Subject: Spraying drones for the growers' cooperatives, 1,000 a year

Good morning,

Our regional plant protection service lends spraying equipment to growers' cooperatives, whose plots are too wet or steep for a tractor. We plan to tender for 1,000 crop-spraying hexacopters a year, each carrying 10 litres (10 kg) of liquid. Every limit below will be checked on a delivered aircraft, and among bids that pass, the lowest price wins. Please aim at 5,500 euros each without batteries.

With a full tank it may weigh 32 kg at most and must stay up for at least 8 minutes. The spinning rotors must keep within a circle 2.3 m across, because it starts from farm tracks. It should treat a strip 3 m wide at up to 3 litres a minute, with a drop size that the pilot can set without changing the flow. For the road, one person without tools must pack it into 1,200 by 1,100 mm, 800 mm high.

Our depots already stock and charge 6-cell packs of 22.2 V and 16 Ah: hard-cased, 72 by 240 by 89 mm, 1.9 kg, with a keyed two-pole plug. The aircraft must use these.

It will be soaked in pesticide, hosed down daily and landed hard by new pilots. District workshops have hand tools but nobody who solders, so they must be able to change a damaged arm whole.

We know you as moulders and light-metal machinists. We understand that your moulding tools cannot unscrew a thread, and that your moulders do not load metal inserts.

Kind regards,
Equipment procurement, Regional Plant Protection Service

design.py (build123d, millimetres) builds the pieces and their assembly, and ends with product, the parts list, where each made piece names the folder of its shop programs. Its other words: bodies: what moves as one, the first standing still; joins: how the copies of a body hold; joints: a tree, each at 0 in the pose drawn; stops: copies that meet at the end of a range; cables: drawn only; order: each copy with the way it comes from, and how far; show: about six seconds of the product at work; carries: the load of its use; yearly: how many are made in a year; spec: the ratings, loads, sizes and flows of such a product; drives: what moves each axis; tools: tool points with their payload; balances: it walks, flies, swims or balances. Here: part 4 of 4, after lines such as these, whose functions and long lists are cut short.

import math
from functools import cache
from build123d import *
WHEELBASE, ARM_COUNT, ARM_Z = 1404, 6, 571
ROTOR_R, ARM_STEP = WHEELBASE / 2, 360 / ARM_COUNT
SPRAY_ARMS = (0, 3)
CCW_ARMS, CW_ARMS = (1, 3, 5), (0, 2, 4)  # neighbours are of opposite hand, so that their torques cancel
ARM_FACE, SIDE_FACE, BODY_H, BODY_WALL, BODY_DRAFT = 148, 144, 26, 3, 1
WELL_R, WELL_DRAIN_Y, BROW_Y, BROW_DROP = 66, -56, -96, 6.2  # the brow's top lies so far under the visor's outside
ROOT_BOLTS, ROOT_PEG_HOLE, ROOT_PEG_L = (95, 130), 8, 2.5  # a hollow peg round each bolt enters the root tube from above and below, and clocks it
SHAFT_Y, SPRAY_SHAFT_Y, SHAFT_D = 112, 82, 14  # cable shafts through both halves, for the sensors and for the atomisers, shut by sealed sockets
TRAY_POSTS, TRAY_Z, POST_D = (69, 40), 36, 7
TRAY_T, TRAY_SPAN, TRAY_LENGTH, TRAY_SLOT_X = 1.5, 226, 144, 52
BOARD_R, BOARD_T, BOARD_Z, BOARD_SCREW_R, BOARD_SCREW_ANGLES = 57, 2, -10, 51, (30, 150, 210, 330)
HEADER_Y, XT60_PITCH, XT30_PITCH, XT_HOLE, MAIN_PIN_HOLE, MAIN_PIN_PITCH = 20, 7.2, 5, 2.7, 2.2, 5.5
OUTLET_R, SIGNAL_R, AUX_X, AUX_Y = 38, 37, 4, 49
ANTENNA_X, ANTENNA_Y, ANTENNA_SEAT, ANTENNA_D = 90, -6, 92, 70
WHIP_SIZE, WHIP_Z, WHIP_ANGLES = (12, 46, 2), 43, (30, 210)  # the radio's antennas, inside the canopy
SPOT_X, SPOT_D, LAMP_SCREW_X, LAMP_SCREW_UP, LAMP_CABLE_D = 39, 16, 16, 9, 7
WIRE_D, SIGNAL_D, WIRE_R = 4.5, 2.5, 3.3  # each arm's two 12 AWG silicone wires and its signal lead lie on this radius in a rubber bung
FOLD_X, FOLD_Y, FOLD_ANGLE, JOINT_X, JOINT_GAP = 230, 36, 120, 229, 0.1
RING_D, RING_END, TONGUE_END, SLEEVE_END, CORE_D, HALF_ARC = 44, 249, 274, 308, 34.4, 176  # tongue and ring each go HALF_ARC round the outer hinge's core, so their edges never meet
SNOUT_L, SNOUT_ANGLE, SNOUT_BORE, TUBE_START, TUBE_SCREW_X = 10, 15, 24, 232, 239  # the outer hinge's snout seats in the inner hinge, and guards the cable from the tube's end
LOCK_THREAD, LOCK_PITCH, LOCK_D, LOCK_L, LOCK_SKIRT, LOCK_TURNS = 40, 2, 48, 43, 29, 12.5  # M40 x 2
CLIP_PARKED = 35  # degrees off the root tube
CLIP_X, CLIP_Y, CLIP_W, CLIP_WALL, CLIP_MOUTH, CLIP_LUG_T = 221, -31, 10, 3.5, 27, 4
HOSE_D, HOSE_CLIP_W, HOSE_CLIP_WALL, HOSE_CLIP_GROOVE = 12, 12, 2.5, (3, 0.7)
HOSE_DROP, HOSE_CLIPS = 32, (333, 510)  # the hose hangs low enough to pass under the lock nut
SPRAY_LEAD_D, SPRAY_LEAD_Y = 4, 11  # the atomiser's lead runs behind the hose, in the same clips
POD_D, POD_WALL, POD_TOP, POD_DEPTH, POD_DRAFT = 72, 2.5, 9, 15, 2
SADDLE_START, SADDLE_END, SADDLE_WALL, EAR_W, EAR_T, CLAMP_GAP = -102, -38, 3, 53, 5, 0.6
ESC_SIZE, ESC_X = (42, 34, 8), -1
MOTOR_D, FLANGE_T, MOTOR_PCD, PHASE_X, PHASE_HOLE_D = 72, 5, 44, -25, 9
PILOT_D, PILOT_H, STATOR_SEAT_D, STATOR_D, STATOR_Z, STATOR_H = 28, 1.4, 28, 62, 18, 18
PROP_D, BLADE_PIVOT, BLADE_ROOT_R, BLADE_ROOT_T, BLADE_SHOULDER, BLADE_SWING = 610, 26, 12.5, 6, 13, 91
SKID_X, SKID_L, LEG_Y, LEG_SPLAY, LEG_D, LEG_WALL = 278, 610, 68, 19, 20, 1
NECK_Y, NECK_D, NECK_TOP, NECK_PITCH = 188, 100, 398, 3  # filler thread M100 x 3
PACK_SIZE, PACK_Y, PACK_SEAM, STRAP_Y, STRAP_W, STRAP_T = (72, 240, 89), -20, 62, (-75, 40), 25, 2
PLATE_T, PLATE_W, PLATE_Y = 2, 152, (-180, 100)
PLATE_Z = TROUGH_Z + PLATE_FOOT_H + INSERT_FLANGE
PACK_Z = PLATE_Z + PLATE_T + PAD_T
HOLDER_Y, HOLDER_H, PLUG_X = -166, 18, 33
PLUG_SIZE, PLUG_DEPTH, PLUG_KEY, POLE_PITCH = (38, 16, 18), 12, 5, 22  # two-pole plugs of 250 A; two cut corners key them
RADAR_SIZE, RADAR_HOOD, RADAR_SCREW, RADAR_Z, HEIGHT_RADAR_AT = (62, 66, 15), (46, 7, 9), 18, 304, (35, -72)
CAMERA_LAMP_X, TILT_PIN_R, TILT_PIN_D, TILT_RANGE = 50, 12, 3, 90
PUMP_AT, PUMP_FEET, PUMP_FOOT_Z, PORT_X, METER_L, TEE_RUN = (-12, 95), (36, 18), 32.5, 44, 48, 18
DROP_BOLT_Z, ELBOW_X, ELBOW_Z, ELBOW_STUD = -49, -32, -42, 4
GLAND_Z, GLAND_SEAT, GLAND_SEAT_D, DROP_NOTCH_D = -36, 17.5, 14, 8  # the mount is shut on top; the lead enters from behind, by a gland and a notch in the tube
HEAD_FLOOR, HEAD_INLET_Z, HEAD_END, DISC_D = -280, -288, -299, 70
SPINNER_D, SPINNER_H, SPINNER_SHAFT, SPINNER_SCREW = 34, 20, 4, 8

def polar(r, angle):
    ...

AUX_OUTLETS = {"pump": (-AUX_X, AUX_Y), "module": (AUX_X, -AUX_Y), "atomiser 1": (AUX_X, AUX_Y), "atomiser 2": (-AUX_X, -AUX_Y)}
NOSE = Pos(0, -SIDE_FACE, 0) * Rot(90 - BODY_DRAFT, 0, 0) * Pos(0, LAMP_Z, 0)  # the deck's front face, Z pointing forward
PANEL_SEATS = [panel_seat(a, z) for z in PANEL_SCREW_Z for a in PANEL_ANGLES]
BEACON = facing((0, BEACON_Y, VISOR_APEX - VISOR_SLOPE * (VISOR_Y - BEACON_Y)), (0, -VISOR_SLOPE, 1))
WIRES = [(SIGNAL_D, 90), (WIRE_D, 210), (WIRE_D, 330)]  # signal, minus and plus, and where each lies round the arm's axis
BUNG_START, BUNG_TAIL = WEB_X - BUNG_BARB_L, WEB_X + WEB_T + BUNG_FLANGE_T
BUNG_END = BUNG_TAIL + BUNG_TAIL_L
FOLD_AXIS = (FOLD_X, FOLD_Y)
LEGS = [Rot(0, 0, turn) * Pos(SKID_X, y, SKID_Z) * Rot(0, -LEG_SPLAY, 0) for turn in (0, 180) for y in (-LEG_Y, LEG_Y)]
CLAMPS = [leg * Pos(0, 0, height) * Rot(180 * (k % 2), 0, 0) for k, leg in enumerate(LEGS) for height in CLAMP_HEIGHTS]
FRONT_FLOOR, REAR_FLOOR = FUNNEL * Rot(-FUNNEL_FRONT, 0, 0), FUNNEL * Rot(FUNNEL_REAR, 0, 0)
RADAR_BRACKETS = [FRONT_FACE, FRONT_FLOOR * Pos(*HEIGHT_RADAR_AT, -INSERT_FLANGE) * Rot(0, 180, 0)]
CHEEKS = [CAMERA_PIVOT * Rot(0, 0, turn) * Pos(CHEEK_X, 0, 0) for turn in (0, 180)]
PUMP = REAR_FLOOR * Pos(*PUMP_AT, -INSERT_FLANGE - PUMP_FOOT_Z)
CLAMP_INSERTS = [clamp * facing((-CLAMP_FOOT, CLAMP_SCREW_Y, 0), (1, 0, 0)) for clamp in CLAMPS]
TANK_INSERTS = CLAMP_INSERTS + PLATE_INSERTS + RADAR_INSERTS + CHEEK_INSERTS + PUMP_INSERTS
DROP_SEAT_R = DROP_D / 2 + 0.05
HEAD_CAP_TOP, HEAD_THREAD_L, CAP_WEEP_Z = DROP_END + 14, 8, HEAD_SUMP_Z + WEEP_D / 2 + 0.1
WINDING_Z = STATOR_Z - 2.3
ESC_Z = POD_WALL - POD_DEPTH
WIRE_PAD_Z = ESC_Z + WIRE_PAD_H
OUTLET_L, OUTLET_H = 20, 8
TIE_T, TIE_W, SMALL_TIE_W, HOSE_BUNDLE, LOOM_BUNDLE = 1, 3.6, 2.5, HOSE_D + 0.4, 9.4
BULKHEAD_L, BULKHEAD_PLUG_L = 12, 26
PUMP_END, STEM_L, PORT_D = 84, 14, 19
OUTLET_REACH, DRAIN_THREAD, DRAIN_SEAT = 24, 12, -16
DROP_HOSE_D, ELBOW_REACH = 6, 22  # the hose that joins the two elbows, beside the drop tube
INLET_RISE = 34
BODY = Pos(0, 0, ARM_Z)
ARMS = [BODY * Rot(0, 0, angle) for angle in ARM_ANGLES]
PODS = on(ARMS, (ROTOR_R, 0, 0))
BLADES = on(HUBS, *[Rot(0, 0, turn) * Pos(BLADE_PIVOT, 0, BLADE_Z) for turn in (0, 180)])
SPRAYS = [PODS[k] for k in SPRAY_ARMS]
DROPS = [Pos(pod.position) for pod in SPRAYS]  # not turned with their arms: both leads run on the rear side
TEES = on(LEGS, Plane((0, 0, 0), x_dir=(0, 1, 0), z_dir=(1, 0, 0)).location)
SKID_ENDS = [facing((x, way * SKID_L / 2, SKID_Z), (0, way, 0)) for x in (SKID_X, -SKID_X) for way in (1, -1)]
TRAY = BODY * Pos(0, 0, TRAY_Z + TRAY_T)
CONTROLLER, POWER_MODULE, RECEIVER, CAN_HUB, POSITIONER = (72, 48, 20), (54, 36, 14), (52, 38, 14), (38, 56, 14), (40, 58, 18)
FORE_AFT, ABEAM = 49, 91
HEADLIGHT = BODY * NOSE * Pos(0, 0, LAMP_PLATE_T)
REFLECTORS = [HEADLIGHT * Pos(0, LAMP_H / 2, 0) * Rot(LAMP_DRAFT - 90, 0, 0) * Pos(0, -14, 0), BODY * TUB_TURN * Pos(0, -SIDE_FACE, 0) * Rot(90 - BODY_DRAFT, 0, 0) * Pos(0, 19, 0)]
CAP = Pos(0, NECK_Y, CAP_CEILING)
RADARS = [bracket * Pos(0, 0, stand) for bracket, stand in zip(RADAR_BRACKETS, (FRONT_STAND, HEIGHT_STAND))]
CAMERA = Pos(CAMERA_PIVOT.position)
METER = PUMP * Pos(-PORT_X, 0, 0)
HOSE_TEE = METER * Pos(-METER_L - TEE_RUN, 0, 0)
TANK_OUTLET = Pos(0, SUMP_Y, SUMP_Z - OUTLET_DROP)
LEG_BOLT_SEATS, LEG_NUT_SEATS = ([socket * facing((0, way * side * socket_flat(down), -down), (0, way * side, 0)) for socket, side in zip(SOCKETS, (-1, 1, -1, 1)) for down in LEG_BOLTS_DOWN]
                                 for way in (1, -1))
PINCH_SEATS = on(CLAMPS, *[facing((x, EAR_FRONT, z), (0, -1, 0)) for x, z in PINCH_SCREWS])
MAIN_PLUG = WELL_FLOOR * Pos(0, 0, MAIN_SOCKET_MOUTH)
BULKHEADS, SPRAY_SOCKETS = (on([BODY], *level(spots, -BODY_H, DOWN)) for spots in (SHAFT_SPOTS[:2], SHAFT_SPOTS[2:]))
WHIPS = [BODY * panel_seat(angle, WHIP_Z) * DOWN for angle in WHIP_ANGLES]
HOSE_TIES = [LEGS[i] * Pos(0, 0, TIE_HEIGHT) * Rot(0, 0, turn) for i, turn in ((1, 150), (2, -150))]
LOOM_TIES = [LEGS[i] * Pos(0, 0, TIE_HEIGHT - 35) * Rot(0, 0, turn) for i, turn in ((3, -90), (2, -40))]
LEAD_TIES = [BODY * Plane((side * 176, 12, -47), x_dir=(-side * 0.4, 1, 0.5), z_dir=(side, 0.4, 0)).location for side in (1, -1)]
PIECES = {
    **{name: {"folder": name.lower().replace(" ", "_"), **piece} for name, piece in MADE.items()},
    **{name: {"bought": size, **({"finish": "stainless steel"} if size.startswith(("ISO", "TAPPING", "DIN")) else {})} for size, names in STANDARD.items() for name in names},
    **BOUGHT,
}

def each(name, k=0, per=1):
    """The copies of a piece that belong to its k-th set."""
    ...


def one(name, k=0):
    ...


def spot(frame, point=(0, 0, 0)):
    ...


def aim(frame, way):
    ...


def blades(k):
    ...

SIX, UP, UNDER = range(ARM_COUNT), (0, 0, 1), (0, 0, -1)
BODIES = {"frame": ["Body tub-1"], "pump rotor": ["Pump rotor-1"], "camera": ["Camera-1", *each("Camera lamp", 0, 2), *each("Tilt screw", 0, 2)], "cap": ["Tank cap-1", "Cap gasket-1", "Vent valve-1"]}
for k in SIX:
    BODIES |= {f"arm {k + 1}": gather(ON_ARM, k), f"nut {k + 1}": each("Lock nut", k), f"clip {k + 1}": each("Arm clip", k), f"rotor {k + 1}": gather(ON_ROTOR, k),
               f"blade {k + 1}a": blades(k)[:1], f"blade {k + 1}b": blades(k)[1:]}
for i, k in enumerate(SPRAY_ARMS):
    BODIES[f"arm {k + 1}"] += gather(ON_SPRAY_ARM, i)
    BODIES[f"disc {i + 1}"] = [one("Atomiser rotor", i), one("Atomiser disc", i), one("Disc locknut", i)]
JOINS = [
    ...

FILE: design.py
    *[[one("Body gasket", k), "Body tub-1", "glue"] for k in SIX],  # self-adhesive; the root bolts squeeze it, and clamp the root tubes between tub and deck
    ["Canopy seal-1", "Body deck-1", "glue"], *[[strip, "Canopy-1", "glue"] for strip in each("Radio antenna", 0, 2)],
    ["Reflector-1", "Lamp housing-1", "glue"], ["Reflector-2", "Body tub-1", "glue"],
    *[[one(name), "Avionics tray-1", "glue"] for name in ("Flight controller", "Power module", "Receiver", "CAN hub", "Positioning unit")],  # foam tape, which peels off
    *[[one(a, k), one(b, k), how] for k in SIX for a, b, how in (
        ("Root collar", "Root tube", "press"), ("Root seal", "Root tube", "press"), ("Nut brake", "Outer hinge", "press"), ("Cable bush", "Motor base", "press"),
        ("Root bung", "Inner hinge", "snap"), ("Bung tie", "Root bung", "tie"), ("Pod tie", "Pod tray", "tie"),
        ("Inner hinge", "Root tube", "glue"), ("Arm tube", "Outer hinge", "glue"), ("Pod top", "Arm tube", "clamp"), ("Pod tray", "Arm tube", "clamp"),
        ("Pod lens", "Pod tray", "glue"), ("Speed controller", "Pod tray", "glue"), ("Stator", "Motor base", "glue"), ("Magnet ring", "Motor bell", "glue"), ("Motor shaft", "Motor bell", "press"))],
    *[[socket, "Power board-1", "solder"] for socket in (*each("Power socket", 0, ARM_COUNT), "Main socket-1")],
    # Plugs are held by their sprung contacts
    *[[one("Power plug", k), one("Power socket", k), "press"] for k in SIX], *[[plug, "Plug holder-1", "press"] for plug in each("Battery plug", 0, 2)], ["Main plug-1", "Main socket-1", "press"],
    *[[one(plug, i), one(socket, i), "press"] for i in range(2) for plug, socket in (("Sensor plug", "Bulkhead socket"), ("Atomiser plug", "Atomiser socket"))],
    *[[screw, one(held, k), "glue"] for k in SIX for name, per, held in (("Shaft screw", 1, "Motor shaft"), ("Hub screw", 4, "Motor bell"), ("Blade bolt", 2, "Prop hub")) for screw in each(name, k, per)],
    *[[screw, "Camera-1", "glue"] for screw in each("Tilt screw", 0, 2)],
    *[[one(race, i), one(seat, i // 2), how] for i in range(2 * ARM_COUNT) for race, seat, how in (("Bearing outer ring", "Motor base", "glue"), ("Bearing inner ring", "Motor shaft", "press"))],
    *[[one("Hose clip", i), one("Arm tube", SPRAY_ARMS[i // 2]), "press"] for i in range(4)],
    *[[one("Tee half", i), one("Leg", i // 2), "clamp"] for i in range(8)], *[[one("Leg socket", i), one("Leg", i), "clamp"] for i in range(4)],
    *[[one(name, i), one("Skid", i // 2), "press"] for i in range(4) for name in ("Skid sleeve", "Skid plug")],
    *[[one("Tank clamp", i), one("Leg", i // 2), "clamp"] for i in range(len(CLAMPS))],
    ["Hose tie-1", "Leg-2", "tie"], ["Hose tie-2", "Leg-3", "tie"], ["Loom tie-1", "Leg-4", "tie"], ["Loom tie-2", "Leg-3", "tie"],
    *[[one("Tank insert", i), "Tank-1", "press"] for i in range(len(TANK_INSERTS))],
    ["Tank outlet-1", "Tank-1", "weld"], ["Filler neck-1", "Tank-1", "weld"], ["Vent valve-1", "Tank cap-1", "snap"], ["Cap gasket-1", "Tank cap-1", "press"], ["Strainer-1", "Filler neck-1", "rests"],
    ["Flow meter-1", "Pump-1", "press"], ["Hose tee-1", "Flow meter-1", "press"],  # push-in stems, held by a collet and sealed by an O-ring
    ["Battery pad-1", "Battery plate-1", "glue"],
    *[[band, held, "tie"] for band in each("Battery strap", 0, 2) for held in (*each("Battery pack", 0, 2), "Battery plate-1")],  # closed by hook and loop
    *[[one(a, i), one(b, i), how] for i in range(2) for a, b, how in (("Drop tube", "Atomiser cap", "glue"), ("Atomiser disc", "Atomiser rotor", "press"))],
]

# Joints. To fold the arms, the nuts are run back, the blades are laid along the arms, and the arms swing round together, or in turns of a few tens of degrees.
# Each stops on its neighbour's tongue, just past the place where that neighbour's clip takes it.
UNLOCKED, FOLD_STOP = 360 * 10.5, FOLD_ANGLE + 0.3
CLIP_SWINGS = [[start - CLIP_PARKED, 187 - CLIP_PARKED] for start in (-12, -12, -12, -12, -12, 25)]  # from the root tube, or the headlight, to the lock nut
BLADES_STOWED = {f"blade {k + 1}{side}": turn for k in SIX for side, turn in (("a", 88), ("b", -88))}
ARMS_AHEAD = (FOLD_ANGLE, FOLD_ANGLE, 110, 90, 55)  # how far the next arms must have gone, to make room; each fold is listed as if it finished last


def hinge(name, on_body, moves, frame, point, way, **more):
    return {"name": name, "type": "hinge", "on": on_body, "moves": moves, "at": spot(frame, point), "axis": aim(frame, way), **more}


JOINTS = [
    hinge("pump", "frame", "pump rotor", PUMP, (0, 50, 0), (0, 1, 0)),
    hinge("camera tilt", "frame", "camera", CAMERA, (0, 0, 0), (1, 0, 0), range=[0, TILT_RANGE], holds_by=["Tilt washer-1", "Camera-1"]),
    {**hinge("filler cap", "frame", "cap", CAP, (0, 0, 0), UP, range=[0, 7 * 360]), "type": "screw", "pitch": NECK_PITCH, "comes_out": True},
]
for k in SIX:
    n = k + 1
    room = {f"fold {(k + j) % ARM_COUNT + 1}": angle for j, angle in reversed(list(enumerate(ARMS_AHEAD, 1)))}
    JOINTS += [
        hinge(f"fold {n}", "frame", f"arm {n}", ARMS[k], (*FOLD_AXIS, 0), UP, range=[0, FOLD_STOP], holds_by=[one("Lock nut", k), one("Inner hinge", k)],
              after={**{f"lock {j + 1}": UNLOCKED for j in SIX}, **BLADES_STOWED, **room}),
        {**hinge(f"lock {n}", f"arm {n}", f"nut {n}", ARMS[k], (TONGUE_END, 0, 0), (1, 0, 0), range=[0, 360 * LOCK_TURNS]), "type": "screw", "pitch": LOCK_PITCH, "comes_out": True},
        hinge(f"clip {n}", "frame", f"clip {n}", ARMS[k], (CLIP_X, CLIP_Y, 0), UP, range=CLIP_SWINGS[k], holds_by=[one("Arm clip", k), one("Inner hinge", k)]),
        hinge(f"rotor {n}", f"arm {n}", f"rotor {n}", PODS[k], (0, 0, STATOR_Z), UP),
        *[hinge(f"blade {n}{side}", f"rotor {n}", f"blade {n}{side}", BLADES[2 * k + j], (0, 0, 0), UP, range=[-BLADE_SWING, BLADE_SWING],
                holds_by=[one("Blade shim", 4 * k + 2 * j + 1), blades(k)[j]]) for j, side in enumerate("ab")],
    ]
JOINTS += [hinge(f"atomiser {i + 1}", f"arm {k + 1}", f"disc {i + 1}", PODS[k], (0, 0, HEAD_FLOOR), UP) for i, k in enumerate(SPRAY_ARMS)]

DRIVES = [
    *[{"joint": f"rotor {k + 1}", "by": [one("Stator", k), one("Magnet ring", k)], "rated": 1.8, "peak": 3.5, "speed": 5500 * 6} for k in SIX],
    *[{"joint": f"atomiser {i + 1}", "by": [one("Atomiser motor", i), one("Atomiser rotor", i)], "rated": 0.08, "peak": 0.16, "speed": 12000 * 6} for i in range(2)],
    {"joint": "pump", "by": ["Pump-1", "Pump rotor-1"], "rated": 0.12, "peak": 0.25, "speed": 4500 * 6},
]


# Order of assembly


def put(copies, way=None, travel=0, frame=Pos(), **more):
    copies = [copies] if isinstance(copies, str) else copies
    return {"put": copies, **({"from": aim(frame, way), "travel": travel} if way else {}), **more}


def built(name, steps, *way, **more):
    """A group that is built aside and then put in."""
    return [{"group": name, "steps": steps}, put("@" + name, *way, **more)]


def singly(name, frames, travel, first=0, way=UP):
    """Copies that each come along their own axis."""
    return [put(one(name, first + i), way, travel, frame) for i, frame in enumerate(frames)]


def root_steps(k):
    """The hinge's screws go in wet with its adhesive, which seals their holes."""
    bolts = each("Hinge bolt", k, 4)
    return [
        put(one("Root tube", k)), put(one("Root seal", k), (1, 0, 0), 85, ARMS[k]), put(one("Root collar", k), (1, 0, 0), 80, ARMS[k]), put(one("Inner hinge", k), (1, 0, 0), 45, ARMS[k]),
        put(bolts[:2], UP, 15), put(bolts[2:], UNDER, 15)]


def propeller_steps(k):
    shims = each("Blade shim", k, 4)
    return [
        put(one("Prop hub", k)), put(each("Blade bush", k, 2), UP, 10), put(each("Wave washer", k, 2), UP, 15), put(shims[::2], UP, 15), put(blades(k), UP, 20), put(shims[1::2], UP, 10),
        put(one("Hub plate", k), UP, 10), put(each("Blade bolt", k, 2), UP, 25)]


def motor_steps(k):
    """The shaft is pressed into the upper bearing while its inner ring can be backed from below; the lower bearing is pushed on by its inner ring."""
    upper, lower = ([one("Bearing outer ring", i), one("Bearing inner ring", i)] for i in (2 * k, 2 * k + 1))
    return [
        put(one("Motor base", k)), put(upper, UNDER, 35), put(one("Cable bush", k), UP, 30), put(one("Stator", k), UP, 30),
        *built(f"bell {k + 1}", [put(one("Motor bell", k)), put(one("Motor shaft", k), UP, 45), put(one("Magnet ring", k), UNDER, 35)], UP, 40),
        put(one("Inner spacer", k), UNDER, 30), put(one("Bearing spacer", k), UNDER, 30), put(lower, UNDER, 15),
        put(one("Thrust washer", k), UNDER, 10), put(one("Shaft screw", k), UNDER, 15), put(one("Pod top", k), UNDER, 25), put(each("Motor screw", k, 4), UNDER, 20)]


def arm_steps(k):
    clips = [put(one("Hose clip", 2 * SPRAY_ARMS.index(k) + i), (1, 0, 0), 380, ARMS[k]) for i in (0, 1)] if k in SPRAY_ARMS else []
    return [
        put(one("Outer hinge", k)), put(one("Nut brake", k), in_place="opened"), put(one("Lock nut", k), (1, 0, 0), 60, ARMS[k]), put(one("Arm tube", k), (1, 0, 0), 85, ARMS[k]),
        put(one("Tube screw", k), (0, 1, 0), 30, ARMS[k]), *clips,
        *built(f"tray {k + 1}", [put(one("Pod tray", k)), put(one("Pod lens", k), UP, 20), put(one("Speed controller", k), UP, 35), put(one("Pod tie", k), in_place="tied"),
                                 put(one("Pod gasket", k), UP, 15)], UNDER, 30),
        *built(f"motor {k + 1}", motor_steps(k), UP, 30), put(each("Clamp screw", k, 4), UP, 25), put(each("Pod screw", k, 2), UNDER, 30)]


def fold_steps(k):
    """The arm comes with its wires, bung and plugs. The plugs go through the inner hinge and down the root tube, the bung is tied and snapped in behind them,
    and the arm is pinned on; then its plugs are drawn out into the well and mated. An arm comes off the same way."""
    out = Vector(aim(ARMS[k], (1, 0, 0)))
    return [
        *built(f"bung {k + 1}", [put(one("Root bung", k)), put(one("Bung tie", k), in_place="tied")], (1, 0, 0), 80, ARMS[k]),
        *built(f"arm {k + 1}", arm_steps(k), (1, 0, 0), 60, ARMS[k]), put(one("Fold pin", k), UP, 55), put(one("Pin clip", k), (0, 1, 0), 25, ARMS[k]),
        put(one("Power plug", k), path=[[round(v, 3) for v in move] for move in (out * 6, (0, 0, 10), out * -14, (0, 0, 50))])]


def atomiser_steps(i):
    pod = SPRAYS[i]
    head = [
        put(one("Atomiser housing", i)), put([one("Atomiser motor", i), one("Atomiser rotor", i)], UP, 60), put(each("Atomiser screw", i, 2), UNDER, 35), put(one("Atomiser disc", i), UNDER, 25),
        put(one("Disc locknut", i), UNDER, 10), put(one("Inlet elbow", i), (-1, 0, 0), 25, pod), put(one("Atomiser cap", i), UP, 15), put(one("Cap gland", i), UP, 30),
        put(one("Drop tube", i), UP, 25)]
    return [
        put(one("Drop mount", i), UNDER, 30), put(each("Mount screw", i, 4), UNDER, 45), put(one("Hose elbow", i), (-1, 0, 0), 20, pod), put(one("Mount gland", i), (0, 1, 0), 20),
        *built(f"atomiser {i + 1}", head, UNDER, 40),
        put(one("Drop screw", 2 * i), (0, 1, 0), 25, pod), put(one("Drop screw", 2 * i + 1), (0, -1, 0), 25, pod), put(one("Drop knob", i), (1, 0, 0), 25, pod),
        put(one("Atomiser plug", i), path=[[0, 0, -40], [0, 200 - 400 * i, 0]])]


def gear_steps(i):
    leg = LEGS[i]
    return [put(one("Leg", i), UNDER, 50, leg), put(each("Leg bolt", i, 2), UP, 40, LEG_BOLT_SEATS[2 * i]), put(each("Leg locknut", i, 2), UP, 15, LEG_NUT_SEATS[2 * i]),
            put(one("Tank clamp", 2 * i + 1), UNDER, 400, leg), put(one("Tank clamp", 2 * i), UNDER, 320, leg)]


def tee_steps(i):
    return [put(one("Tee half", 2 * i), UP, 25, TEES[i]), put(one("Tee half", 2 * i + 1), UNDER, 25, TEES[i]),
            put(each("Tee bolt", i, 4), UP, 25, TEES[i]), put(each("Tee locknut", i, 4), UNDER, 20, TEES[i]),
            put(one("Skid bolt", i), UP, 45, TEES[i]), put(one("Skid locknut", i), UNDER, 15, TEES[i])]


def radar_steps(i, bracket):
    frame = RADAR_BRACKETS[i]
    steps = [put(bracket), put(one("Radar", i), UP, 20, frame), put(each("Radar screw", i, 4), UNDER, 10, frame)]
    return [*built(f"radar {i + 1}", steps, UP, 30, frame), put(each("Bracket screw", i, 2), UP, 20, frame)]


def cheek_steps(i):
    return [put(one("Tilt washer", i), (1, 0, 0), 30, CHEEKS[i]), put(one("Camera cheek", i), path=[[4.5 - 9 * i, 0, 0], [0, 0, 50]]), put(one("Tilt screw", i), (1, 0, 0), 30, CHEEKS[i])]


CAMERA_STEPS = [put(["Camera-1", *each("Camera lamp", 0, 2)]), *cheek_steps(0), *cheek_steps(1)]
PUMP_STEPS = [put(["Pump-1", "Pump rotor-1"]), put("Flow meter-1", (-1, 0, 0), 25), put("Hose tee-1", (-1, 0, 0), 25)]
TANK_STEPS = [
    put("Tank-1"), *singly("Tank insert", TANK_INSERTS, 20), put("Tank outlet-1", UNDER, 15), put("Drain plug-1", UNDER, 15), put("Filler neck-1", UP, 15),
    *built("pump", PUMP_STEPS, UNDER, 30, PUMP), put(each("Pump screw", 0, 4), UNDER, 20, PUMP),
    *built("camera", CAMERA_STEPS, UNDER, 30, FRONT_FLOOR), put(each("Cheek screw", 0, 4), UNDER, 15, FRONT_FLOOR),
    *radar_steps(0, "Front bracket-1"), *radar_steps(1, "Height bracket-1"),
    put("Battery plate-1", UP, 70), put("Plug holder-1", UP, 50), put(each("Holder screw", 0, 2) + each("Plate screw", 0, 3), UP, 60), put("Battery pad-1", UP, 60), put("Strainer-1", UP, 70),
    *built("cap", [put("Tank cap-1"), put("Cap gasket-1", UNDER, 30), put("Vent valve-1", UP, 20)], UP, 30)]
BOARD_STEPS = [put("Power board-1"), put("Main socket-1", UNDER, 15), put(each("Power socket", 0, 6), UP, 15)]
LAMP_STEPS = [put("Lamp housing-1"), put(each("Spot lamp", 0, 2), UP, 25, NOSE), put("Reflector-1", UP, 10, REFLECTORS[0]), put("Lamp plate-1", UNDER, 10, NOSE)]
CANOPY_STEPS = [put("Canopy-1"), put(each("Antenna", 0, 2), UP, 25), put(each("Antenna nut", 0, 2), UNDER, 130), put("Status lamp-1", UP, 20, BEACON), *singly("Radio antenna", WHIPS, 10)]

ORDER = [
    put("Body tub-1"), put(each("Bulkhead socket", 0, 2) + each("Atomiser socket", 0, 2), UNDER, 20), put("Drain valve-1", UNDER, 15),
    put(each("Socket locknut", 0, 16), UP, 20), put(each("Leg socket", 0, 4), UNDER, 20), put(each("Socket bolt", 0, 16), UNDER, 80), put(each("Body gasket", 0, 6), UP, 10),
    *built("board", BOARD_STEPS, UP, 40), put(each("Board screw", 0, 4), UP, 25), put(each("Main socket screw", 0, 2), UNDER, 15),
    *[step for k in SIX for step in built(f"root {k + 1}", root_steps(k), UP, 50)],
    put("Body deck-1", UP, 50), put(each("Root washer", 0, 12), UP, 10), put(each("Root bolt", 0, 12), UP, 90), put(each("Root washer", 1, 12), UNDER, 15), put(each("Root locknut", 0, 12), UNDER, 15),
    *singly("Canopy insert", PANEL_SEATS, 12), put("Breather-1", UP, 15, NOSE),
    *built("headlight", LAMP_STEPS, UP, 20, NOSE), put(each("Lamp screw", 0, 2), UNDER, 16, NOSE), put("Reflector-2", UP, 10, REFLECTORS[1]),
    *singly("Arm clip", ARMS, 25, way=(0, -1, 0)), put(each("Clip bolt", 0, 6), UP, 40), put(each("Clip locknut", 0, 6), UNDER, 25),
    *[step for i in range(4) for step in gear_steps(i)],
    *built("tank", TANK_STEPS, UNDER, 450), *singly("Tank screw", CLAMP_INSERTS, 35), *singly("Pinch screw", PINCH_SEATS, 15), put(["Main plug-1", *each("Sensor plug", 0, 2)], UNDER, 20),
    put(each("Skid", 0, 2), UNDER, 30), *[step for i in range(4) for step in tee_steps(i)], *singly("Skid sleeve", SKID_ENDS, 200), *singly("Skid plug", SKID_ENDS, 20),
    *[step for k in SIX for step in fold_steps(k)],
    *atomiser_steps(0), *atomiser_steps(1), put(each("Hose tie", 0, 2) + each("Loom tie", 0, 2) + each("Lead tie", 0, 2), in_place="tied"),
    put("Avionics tray-1", UP, 30), put(each("Tray screw", 0, 4), UP, 20), put(["Flight controller-1", "Power module-1", "Receiver-1", "CAN hub-1", "Positioning unit-1"], UP, 30),
    put("Canopy seal-1", UP, 40), *built("canopy", CANOPY_STEPS, UP, 100), *singly("Canopy screw", PANEL_SEATS, 15),
    *[step for k in SIX for step in built(f"propeller {k + 1}", propeller_steps(k), UP, 15)], put(each("Hub screw", 0, 24), UP, 25),
    *[put(copy, path=[[0, 0, 20], [0, -400, 0]]) for copy in each("Battery pack", 0, 2)], put(each("Battery strap", 0, 2), in_place="tied"), put(each("Battery plug", 0, 2), UP, 20),
]

# Electrics
# 44.4 V: two 6S packs (400 A), each by 6 AWG leads and one keyed plug, in series through the plug holder's slow 250 A fuse; from there by 6 AWG leads and the main plug to the power board.
#   About 85 A in loaded hover, 160 A in a climb, 330 A at full throttle, which plugs, leads and board bear. The plugs are the isolator; the pilot disarms by radio.
#   Each rotor motor (55 A at most): its speed controller (80 A) by three phase leads; the controller by two 12 AWG wires from an XT60 outlet, and a signal lead from the plug beside it.
#   Each atomiser (2.7 A, 5.3 A at its peak, own driver): from an XT30 outlet on the board, behind a 6.3 A fuse of its own, by a sealed 12 A plug under the body and a 3 x 0.75 lead beside the hose.
#     Its speed signal comes from the flight controller, by the same plug and lead.
#   Pump (1.5 A, own driver) and power module: each from an XT30 outlet on the board, behind a 5 A fuse. The pump's speed signal comes from the CAN hub, beside the flow meter's lead.
#   All that rides on the tank parts from the body at the main plug and the two sensor plugs.
#   A lead of several cores is drawn as one cable, and the small plugs under the canopy are not drawn
# 5 V 2 A and 12 V 4 A: the power module, fed from the board, supplies the CAN hub and the flight controller, and through that the receiver, positioning unit and status lamp.
#   The CAN hub feeds both radars, the flow meter and the headlight. The receiver feeds the camera and sends its video to the pilot.
#   Each satellite antenna has a coaxial lead to the positioning unit, and each radio antenna one to the receiver.
# Liquid: sump, pump, flow meter, tee, a 12 mm hose under each side arm, and a 6 mm hose down to each atomiser.
RED, DARK, ORANGE, HOSE = "red rubber", "black rubber", "#f0b888 plastic", "#505154 plastic"


def run(body, frame, *stops):
    """Stops of a cable on one body: (x, y, z), or (x, y, z, dx, dy, dz) where its direction is set."""
    return [(body, Vector(spot(frame, stop[:3])), aim(frame, stop[3:]) if stop[3:] else None) for stop in stops]


def headed(stops):
    """Gives each stop without a direction the mean of the ways in and out."""
    return [(body, point, Vector(way) if way else ((stops[i + 1][1] - point).normalized() + (point - stops[i - 1][1]).normalized()).normalized()) for i, (body, point, way) in enumerate(stops)]


def cable(d, finish, *runs):
    stops = headed([stop for part in runs for stop in part])
    return {"d": d, "finish": finish, "through": [[body, [round(v, 3) for v in point], [round(v, 4) for v in way]] for body, point, way in stops]}


def bundled(i, *runs):
    """The i-th of three leads that lie side by side along these stops."""
    u, v = polar(2.6, 120 * i - 120)
    stops = []
    for body, point, way in headed([stop for part in runs for stop in part]):
        across = (Vector(0, 1, 0) - way * way.Y).normalized()
        stops.append((body, point + across.cross(way) * u + across * v, way))
    return stops


SLACK_START, SLACK_R, SLACK_PITCH, SLACK_TURNS = 254, 10.5, 51, 7
ROOT_WIRES, POD_WIRES = [(7, 4.6), (6, -4), (9.5, -0.6)], [-4.6, -1.05, 3.55]  # signal, minus and plus: (y, z) beside the root's bolts, and y under the pod's tie


def slack(angle):
    """Stops of a wire that lies in loose turns in the arm tube."""
    count, lead = 6 * SLACK_TURNS, SLACK_PITCH / math.tau
    radius = lambda i: WIRE_R + (SLACK_R - WIRE_R) * math.sin(math.pi / 2 * min(i / 5, (count - i) / 5, 1)) ** 2
    stops = []
    for i in range(count + 1):
        way = Vector(polar(radius(i), angle + 60 * i + 90)) + Vector(polar((radius(i + 0.1) - radius(i - 0.1)) * 5 / math.radians(60), angle + 60 * i))
        stops.append((SLACK_START + SLACK_PITCH * i / 6, *polar(radius(i), angle + 60 * i), lead, way.X, way.Y))
    return stops


def arm_cables(k):
    """Three limp wires, anchored in the root's bung and under the pod's tie. Folding draws 80 mm of them out of the arm tube, where they have 200 mm of slack."""
    # The braided sleeve that covers them from the bung to the arm tube is not drawn
    arm, body, pod = ARMS[k], f"arm {k + 1}", PODS[k]
    plug_x, plug_z, top = OUTLET_R + OUTLET_L + 4, BOARD_Z + BOARD_T + OUTLET_H / 2, ESC_Z + 4
    starts = [[(*polar(SIGNAL_R, ARM_STEP / 2), BOARD_Z + BOARD_T, *UP), (44, 15, 7, 1, -0.3, 0)], *[[(plug_x, way * XT60_PITCH / 2, plug_z, 1, 0, 0)] for way in (-1, 1)]]
    wires = []
    for (d, angle), finish, start, beside, y in zip(WIRES, ("white plastic", DARK, RED), starts, ROOT_WIRES, POD_WIRES):
        root = [*start, *[(x, *beside, 1, 0, 0) for x in ROOT_BOLTS], *[(x, *polar(WIRE_R, angle), 1, 0, 0) for x in (BUNG_START - 4, BUNG_END)]]
        outer = [(TUBE_START, *polar(WIRE_R, angle), 1, 0, 0), *slack(angle)]
        held = [(x, y, WIRE_PAD_Z + WIRE_D / 2, 1, 0, 0) for x in (SADDLE_END - 10, ESC_X - ESC_SIZE[0] / 2)]
        wires.append(cable(d, finish, run("frame", arm, *root), run(body, arm, *outer), run(body, pod, *held)))
    # The phase leads reach to the controller's far end, so that the motor lifts far enough to be unplugged
    phases = [cable(3, DARK, run(body, pod, (PHASE_X + x, y, WINDING_Z, *UNDER), (PHASE_X + x, y, POD_TOP - 1, *UNDER),
                                 (PHASE_X + x + 12, 3 + 2 * y, -2.5, 1, 0, 0), (ESC_X + 6, 3 + 2 * y, -2.5, 1, 0, 0), (ESC_X + 18, 2 + 2 * y, top, 1, 0, -1.2)))
              for x, y in (polar(1.75, a) for a in (0, 120, 240))]
    return [*wires, *phases]


def tied(tie, bundle):
    """A stop in a cable tie, heading up its leg."""
    return run("frame", tie, ((LEG_D + bundle) / 2, 0, 0, *UP))


def spray_lines(i, start):
    """The hose from the tee to an atomiser, and the atomiser's lead from its plug under the body. At the fold both swing out rearward, to leave a hand room round the lock nut.
    They hang free from the leg's tie to the first clip: 350 mm of hose, of which folding needs 310. Inside the body, the socket's leads go to their fused outlet and to the flight controller."""
    k, side = SPRAY_ARMS[i], 1 - 2 * i
    body, pod, drop = f"arm {k + 1}", PODS[k], DROPS[i]
    along = lambda *stops: run(body, BODY, *[(side * x, y, z, side * dx, dy, dz) for x, y, z, dx, dy, dz in stops])
    clipped = lambda y: along(*[(x, y, -HOSE_DROP, 1, 0, 0) for x in (HOSE_CLIPS[0] - HOSE_CLIP_W / 2, HOSE_CLIPS[1] + HOSE_CLIP_W / 2)])
    riser = run("frame", Pos(), (side * 164, 130, 292), (side * 148, 104, 376)) + tied(HOSE_TIES[i], HOSE_BUNDLE)
    riser += run("frame", Pos(), (side * 94, 52, 488), (side * 126, 12, ARM_Z - 54)) + run("frame", LEAD_TIES[i], (0, 0, 0, *UP))
    hose = cable(HOSE_D, HOSE, start, riser, along((250, 40, -45, 1, 0, 0), (288.5, 20, -38.5, 1, -1.45, 0.47)), clipped(0), run(body, pod, (ELBOW_X - ELBOW_REACH, 0, ELBOW_Z, 1, 0, 0)))
    plug = run("frame", SPRAY_SOCKETS[i], (0, 0, BULKHEAD_PLUG_L, *UP)) + run("frame", BODY, (side * 26, side * 66, -72), (side * 84, side * 22, -44), (side * 140, 8, -39, side, 0.2, 0))
    entry = run(body, drop, (-side * 60, 34, GLAND_Z, side, 0.55, 0), (-side * 14, 52, GLAND_Z, side, 0, 0), (0, 38, GLAND_Z, 0, -1, 0), (0, DROP_SEAT_R + 0.5, GLAND_Z, 0, -1, 0),
                (0, -1, GLAND_Z - 12.5, *UNDER), *[(0, 0, z, *UNDER) for z in (HEAD_CAP_TOP, HEAD_FLOOR + SPINNER_H)])
    lead = cable(SPRAY_LEAD_D, DARK, plug, run("frame", LEAD_TIES[i], ((HOSE_D + SPRAY_LEAD_D) / 2, 0, 0, *UP)), along((248, 49, -43, 1, 0, 0), (295, 27, -37, 1, -1.4, 0.4)),
                 clipped(SPRAY_LEAD_Y), entry)
    inside, shaft = BODY * Rot(0, 0, 180 * i), SPRAY_SHAFT_Y
    feed = run("frame", inside, (2, shaft, BULKHEAD_L - BODY_H, *UP), (2, shaft + 4, 18.5, *UP), (2.5, shaft - 8.5, 31, 0, -1, 0), (AUX_X, AUX_Y + 12.5, 31, 0, -1, 0),
               *[(AUX_X, AUX_Y, z, *UNDER) for z in (18.5, BOARD_Z + BOARD_T)])
    signal = run("frame", inside, (-2, shaft - 2, BULKHEAD_L - BODY_H, *UP), (-2, shaft - 2, 40, *UP), (16, shaft - 8, 57, 1, -0.6, 0), (46, 44, 57, 0.3, -1, 0), (48, 28, 54, 0, -1, -0.2),
                 (CONTROLLER[0] / 2, 18, 53, -1, 0, 0))
    return [hose, cable(DROP_HOSE_D, "clear", run(body, pod, (ELBOW_X, 0, ELBOW_Z - ELBOW_REACH - 6, *UNDER), (ELBOW_X, 0, HEAD_INLET_Z + INLET_RISE, *UNDER))),
            lead, cable(4, RED, feed), cable(2, "yellow plastic", signal)]


def loom(d, finish, *stops, frame=Pos()):
    return cable(d, finish, run("frame", frame, *stops))


def into_plug(bulkhead):
    return run("frame", bulkhead, (0, 0, BULKHEAD_PLUG_L, *UNDER))


def up_shaft(i, shaft_y):
    """The i-th of three leads goes on from a bulkhead socket."""
    x, y = polar(3.2, 120 * i + 30)
    return run("frame", BODY, (x, shaft_y + y, BULKHEAD_L - BODY_H, *UP), (x, shaft_y + y, BODY_H, *UP))


def to_hub(i, shaft_y):
    """Up a cable shaft, and over the deck to the CAN hub."""
    x, y, side = *polar(3.2, 120 * i + 30), math.copysign(1, shaft_y)
    z = 45 if i == 1 else 50
    over = [(x - 20, shaft_y + y - side * 6, z), (10 + 5 * i - ABEAM, side * 72, z), (8 * i - 8 - ABEAM, side * CAN_HUB[1] / 2, TRAY_Z + 9, 0, -side, 0)]
    return up_shaft(i, shaft_y) + run("frame", BODY, *over)


def up_front_leg(i):
    """Under the tank, up behind the left front leg and across to the front plug."""
    rise = run("frame", Pos(), (-150, -42, 204, -1, 0.25, 0.3), (-198, -30, 250), (-172, -34, 345))
    return bundled(i, rise, tied(LOOM_TIES[0], LOOM_BUNDLE), run("frame", Pos(), (-88, -52, 476), (-30, 14 - SHAFT_Y, 488)), into_plug(BULKHEADS[1]))


def up_rear_leg(i):
    """Round the tank's tail, up behind the left rear leg and across to the rear plug."""
    rise = run("frame", Pos(), (-140, 166, 262, -1, -0.4, 0.4), (-188, 116, 316))
    return bundled(i, rise, tied(LOOM_TIES[1], LOOM_BUNDLE), run("frame", Pos(), (-92, 102, 476), (-30, SHAFT_Y, 490)), into_plug(BULKHEADS[0]))


PACK_TOP, HOLDER_Z = PACK_Z + PACK_SIZE[2], PLATE_Z + PLATE_T
PLUG_TOP, MAIN_PLUG_END = HOLDER_Z + HOLDER_H + PLUG_SIZE[2], spot(MAIN_PLUG, (0, 0, PLUG_SIZE[2]))[2]
LEAD_X = [side * PLUG_X + way * POLE_PITCH / 2 for side in (-1, 1) for way in (-1, 1)]
CABLES = [
    *[line for k in SIX for line in arm_cables(k)],
    *[loom(8, ORANGE, (x, -104, PACK_TOP, 0, -1, 0.9), (x, -137, PACK_TOP + 10, 0, -1, -0.25), (x, HOLDER_Y, PLUG_TOP + 24, 0, -0.1, -1), (x, HOLDER_Y, PLUG_TOP, *UNDER)) for x in LEAD_X],
    *[loom(8, finish, (-58, HOLDER_Y + way * 4.5, HOLDER_Z + 12, -1, 0, 0.9), (-82 + way * 3, -152 + way * 3, 388), (-84 + way * 4.5, -80, 430), (-40 + way * 8, -12 - way * 4, 470),
           (way * POLE_PITCH / 2, 0, MAIN_PLUG_END, *UP)) for way, finish in ((1, RED), (-1, DARK))],
    loom(4, RED, (*AUX_OUTLETS["module"], BOARD_Z + BOARD_T, *UP), (17, -38, 18), (40, -16, 22), (TRAY_SLOT_X, 2, 38), (TRAY_SLOT_X + 4, 30, 50), (POWER_MODULE[0] / 2, FORE_AFT, 45, -1, 0, 0), frame=BODY),
    loom(3, "white plastic", (-CONTROLLER[0] / 2, 0, 48, -1, 0, 0), (-TRAY_SLOT_X + 2, 0, 35, *UNDER), (-28, 10, 16), (0, HEADER_Y, BOARD_Z + BOARD_T, *UNDER), frame=BODY),
    loom(3, DARK, (-POWER_MODULE[0] / 2, FORE_AFT, 7, -1, 0, 0), (-52, 31, 9, 0, -1, 0), (-CONTROLLER[0] / 2, 13, 10, 1, 0, 0), frame=TRAY),
    loom(3, RED, (-POWER_MODULE[0] / 2, FORE_AFT + 8, 7, -1, 0, 0), (-64, 44, 11), (14 - ABEAM, CAN_HUB[1] / 2, 11, 0, -1, 0), frame=TRAY),
    loom(3, "yellow plastic", (RECEIVER[0] / 2, -FORE_AFT, 7, 1, 0, 0), (50, -32, 12, 0, 1, 0), (CONTROLLER[0] / 2, -14, 11, -1, 0, 0), frame=TRAY),
    loom(3, DARK, (-CONTROLLER[0] / 2, -12, 10, -1, 0, 0), (CAN_HUB[0] / 2 - ABEAM, -12, 7, -1, 0, 0), frame=TRAY),
    loom(3, DARK, (CONTROLLER[0] / 2, 0, 12, 1, 0, 0), (TRAY_SLOT_X, 0, 16, 1, 0, 0), (ABEAM - POSITIONER[0] / 2, 0, 12, 1, 0, 0), frame=TRAY),
    # The five leads to the canopy lie in loops, so that it lifts off far enough to unplug them
    loom(2.5, DARK, (ANTENNA_X, ANTENNA_Y, ANTENNA_SEAT - 10, *UNDER), (76, ANTENNA_Y, 70, -1, 0, 0), (20, ANTENNA_Y, 72, -1, 0, 0), (0, 14, 72, 0, 1, 0), (20, 34, 70, 1, 0, 0), (66, 16, 68, 1, -0.3, 0),
         (80, 12, TRAY_Z + TRAY_T + POSITIONER[2], *UNDER), frame=BODY),
    loom(2.5, DARK, (-ANTENNA_X, ANTENNA_Y, ANTENNA_SEAT - 10, *UNDER), (-76, -10, 68, 1, -0.4, 0), (0, -56, 72, 1, 0, 0), (66, -20, 68, 1, 0.4, 0),
         (80, -16, TRAY_Z + TRAY_T + POSITIONER[2], *UNDER), frame=BODY),
    cable(2, DARK, run("frame", BODY * BEACON, (0, 0, -9, *UNDER)), run("frame", TRAY, (-20, -78, 24), (-52, -66, 24), (-52, -44, 24), (-22, -42, 21), (-8, -CONTROLLER[1] / 2, 17, 0, 1, 0))),
    cable(2, DARK, run("frame", WHIPS[0], (0, 0, WHIP_SIZE[2], *UP)), run("frame", BODY, (92, 56, 56), (52, 22, 62), (58, -36, 60), (RECEIVER[0] / 2, -FORE_AFT - 8, 46, -1, 0, 0))),
    cable(2, DARK, run("frame", WHIPS[1], (0, 0, WHIP_SIZE[2], *UP)), run("frame", BODY, (-96, -58, 54), (-68, -84, 58), (-50, -66, 52), (-RECEIVER[0] / 2, -FORE_AFT - 8, 46, 1, 0, 0))),
    *[cable(1.6, DARK, run("frame", HEADLIGHT, (way * (SPOT_X - SPOT_D / 2), 0, 14, -way, 0, 0), (way * 12, 1, 13), (way * 1.2, LAMP_SCREW_UP, 2, *UNDER), (way * 1.2, LAMP_SCREW_UP, -6, *UNDER)),
            run("frame", BODY, (-24, -126 + way, 36), (-ABEAM - 4, -78 + 2 * way, 42), (-ABEAM - 14 + way, -CAN_HUB[1] / 2, TRAY_Z + 5, 0, 1, 0))) for way in (1, -1)],
    cable(4, DARK, run("frame", RADARS[0], (-RADAR_SIZE[0] / 2, -24, 6, -1, -1.5, 0)), run("frame", Pos(), (-52, -224, 240), (-66, -196, 204), (-98, -128, 194)), up_front_leg(0)),
    cable(4, DARK, run("camera", CAMERA, (0, 20, 0, 0, 1, 0)), run("frame", Pos(), (-26, -112, 146), (-84, -80, 186)), up_front_leg(1)),
    cable(4, DARK, run("frame", RADARS[1], (0, RADAR_SIZE[1] / 2 + RADAR_HOOD[1], 5, 0.6, 1, 0)), run("frame", Pos(), (6, -54, 160), (-66, -48, 182)), up_front_leg(2)),
    cable(4, DARK, run("frame", PUMP, (0, PUMP_END, 10, 0, 1, 0), (-36, PUMP_END + 30, 12)), up_rear_leg(2)),
    cable(3, DARK, run("frame", PUMP, (-10, PUMP_END, 0, 0, 1, 0), (-42, PUMP_END + 20, 6)), up_rear_leg(1)),
    cable(3, DARK, run("frame", METER, (-18, 16, 0, 0, 1, 0), (-30, 66, 14)), up_rear_leg(0)),
    *[cable(d, DARK, to_hub(i, shaft_y)) for d, i, shaft_y in ((4, 2, -SHAFT_Y), (4, 1, -SHAFT_Y), (3, 0, SHAFT_Y), (3, 1, SHAFT_Y))],
    cable(4, DARK, up_shaft(0, -SHAFT_Y), run("frame", TRAY, (7, -94, 8, 0, 1, 0), (7, -FORE_AFT - RECEIVER[1] / 2, 8, 0, 1, 0))),
    cable(4, DARK, up_shaft(2, SHAFT_Y), run("frame", BODY, (-8, SHAFT_Y - 19, 41, -0.3, -1, 0), (-9, WELL_R, 30.5, 0.1, -1, -0.35),
                                             *[(*AUX_OUTLETS["pump"], z, *UNDER) for z in (12, BOARD_Z + BOARD_T)])),
    cable(HOSE_D, HOSE, run("frame", TANK_OUTLET, (OUTLET_REACH, 0, 0, 1, 0, 0), (PORT_X - 8, 0, 0, 1, 0, 0), (88, 50, 19, 0, 1, 0.39)), run("frame", PUMP, (PORT_X, 0, 0, -1, 0, 0))),
    *spray_lines(0, run("frame", HOSE_TEE, (0, TEE_RUN + 4, 0, 0, 1, 0), (38, 104, -4), (135, 128, 0))),
    *spray_lines(1, run("frame", HOSE_TEE, (-TEE_RUN, 0, 0, -1, 0, 0), (-60, 42, 4, 0, 1, 0.25))),
]

SPIN = {**{f"rotor {k + 1}": 1 if k in CCW_ARMS else -1 for k in SIX}, "atomiser 1": 2, "atomiser 2": -2, "pump": 1}
product = {
    "name": "Crop-spraying hexacopter, 10 litres",
    "yearly": 1000,
    "pieces": PIECES,
    "bodies": BODIES,
    "joins": JOINS,
    "joints": JOINTS,
    "stops": [{"joint": f"fold {k + 1}", "at": FOLD_STOP, "between": [one("Arm tube", k), one("Inner hinge", (k + 1) % ARM_COUNT)]} for k in SIX]
    + [{"joint": "camera tilt", "at": angle, "between": ["Camera-1", "Camera cheek-1"]} for angle in (0, TILT_RANGE)],
    "drives": DRIVES,
    "tools": [{"on": "Tank-1", "at": [0, -20, 270], "payload_kg": 10}],
    "balances": True,
    "cables": CABLES,
    "order": ORDER,
    "show": [
        {"move": {"camera tilt": 60, **{name: 360 * way for name, way in SPIN.items()}}, "seconds": 1},
        {"light": True, "move": {name: 2520 * way for name, way in SPIN.items()}, "seconds": 2.5, "steady": True},
        {"move": {**BLADES_STOWED, **{f"lock {k + 1}": UNLOCKED for k in SIX}, "camera tilt": 0}, "seconds": 0.8},
        {"move": {f"fold {k + 1}": FOLD_ANGLE for k in SIX}, "seconds": 1.5},
        {"move": {f"fold {k + 1}": 0 for k in SIX}, "seconds": 0.8},
    ],
    "carries": [{"on": ["Tank-1"], "newtons": 100}],
    "spec": {
        "grams": 15700,
        "volts": 44.4, "watts": 3600,
        "flows": [{"of": "water", "in": spot(TANK_OUTLET, (0, 0, 12)), "out": spot(TANK_OUTLET, (OUTLET_REACH - 2, 0, 0)), "bore": 6},
                  {"of": "water", "bar": 4, "in": spot(PUMP, (PORT_X - 2, 0, 0)), "out": spot(HOSE_TEE, (2 - TEE_RUN, 0, 0)), "bore": 6}],
        "loads": [{"on": one("Pod top", k), "newtons": 110, "way": [0, 0, 1], "at": spot(PODS[k], (0, 0, POD_TOP))} for k in SPRAY_ARMS],
    },
}
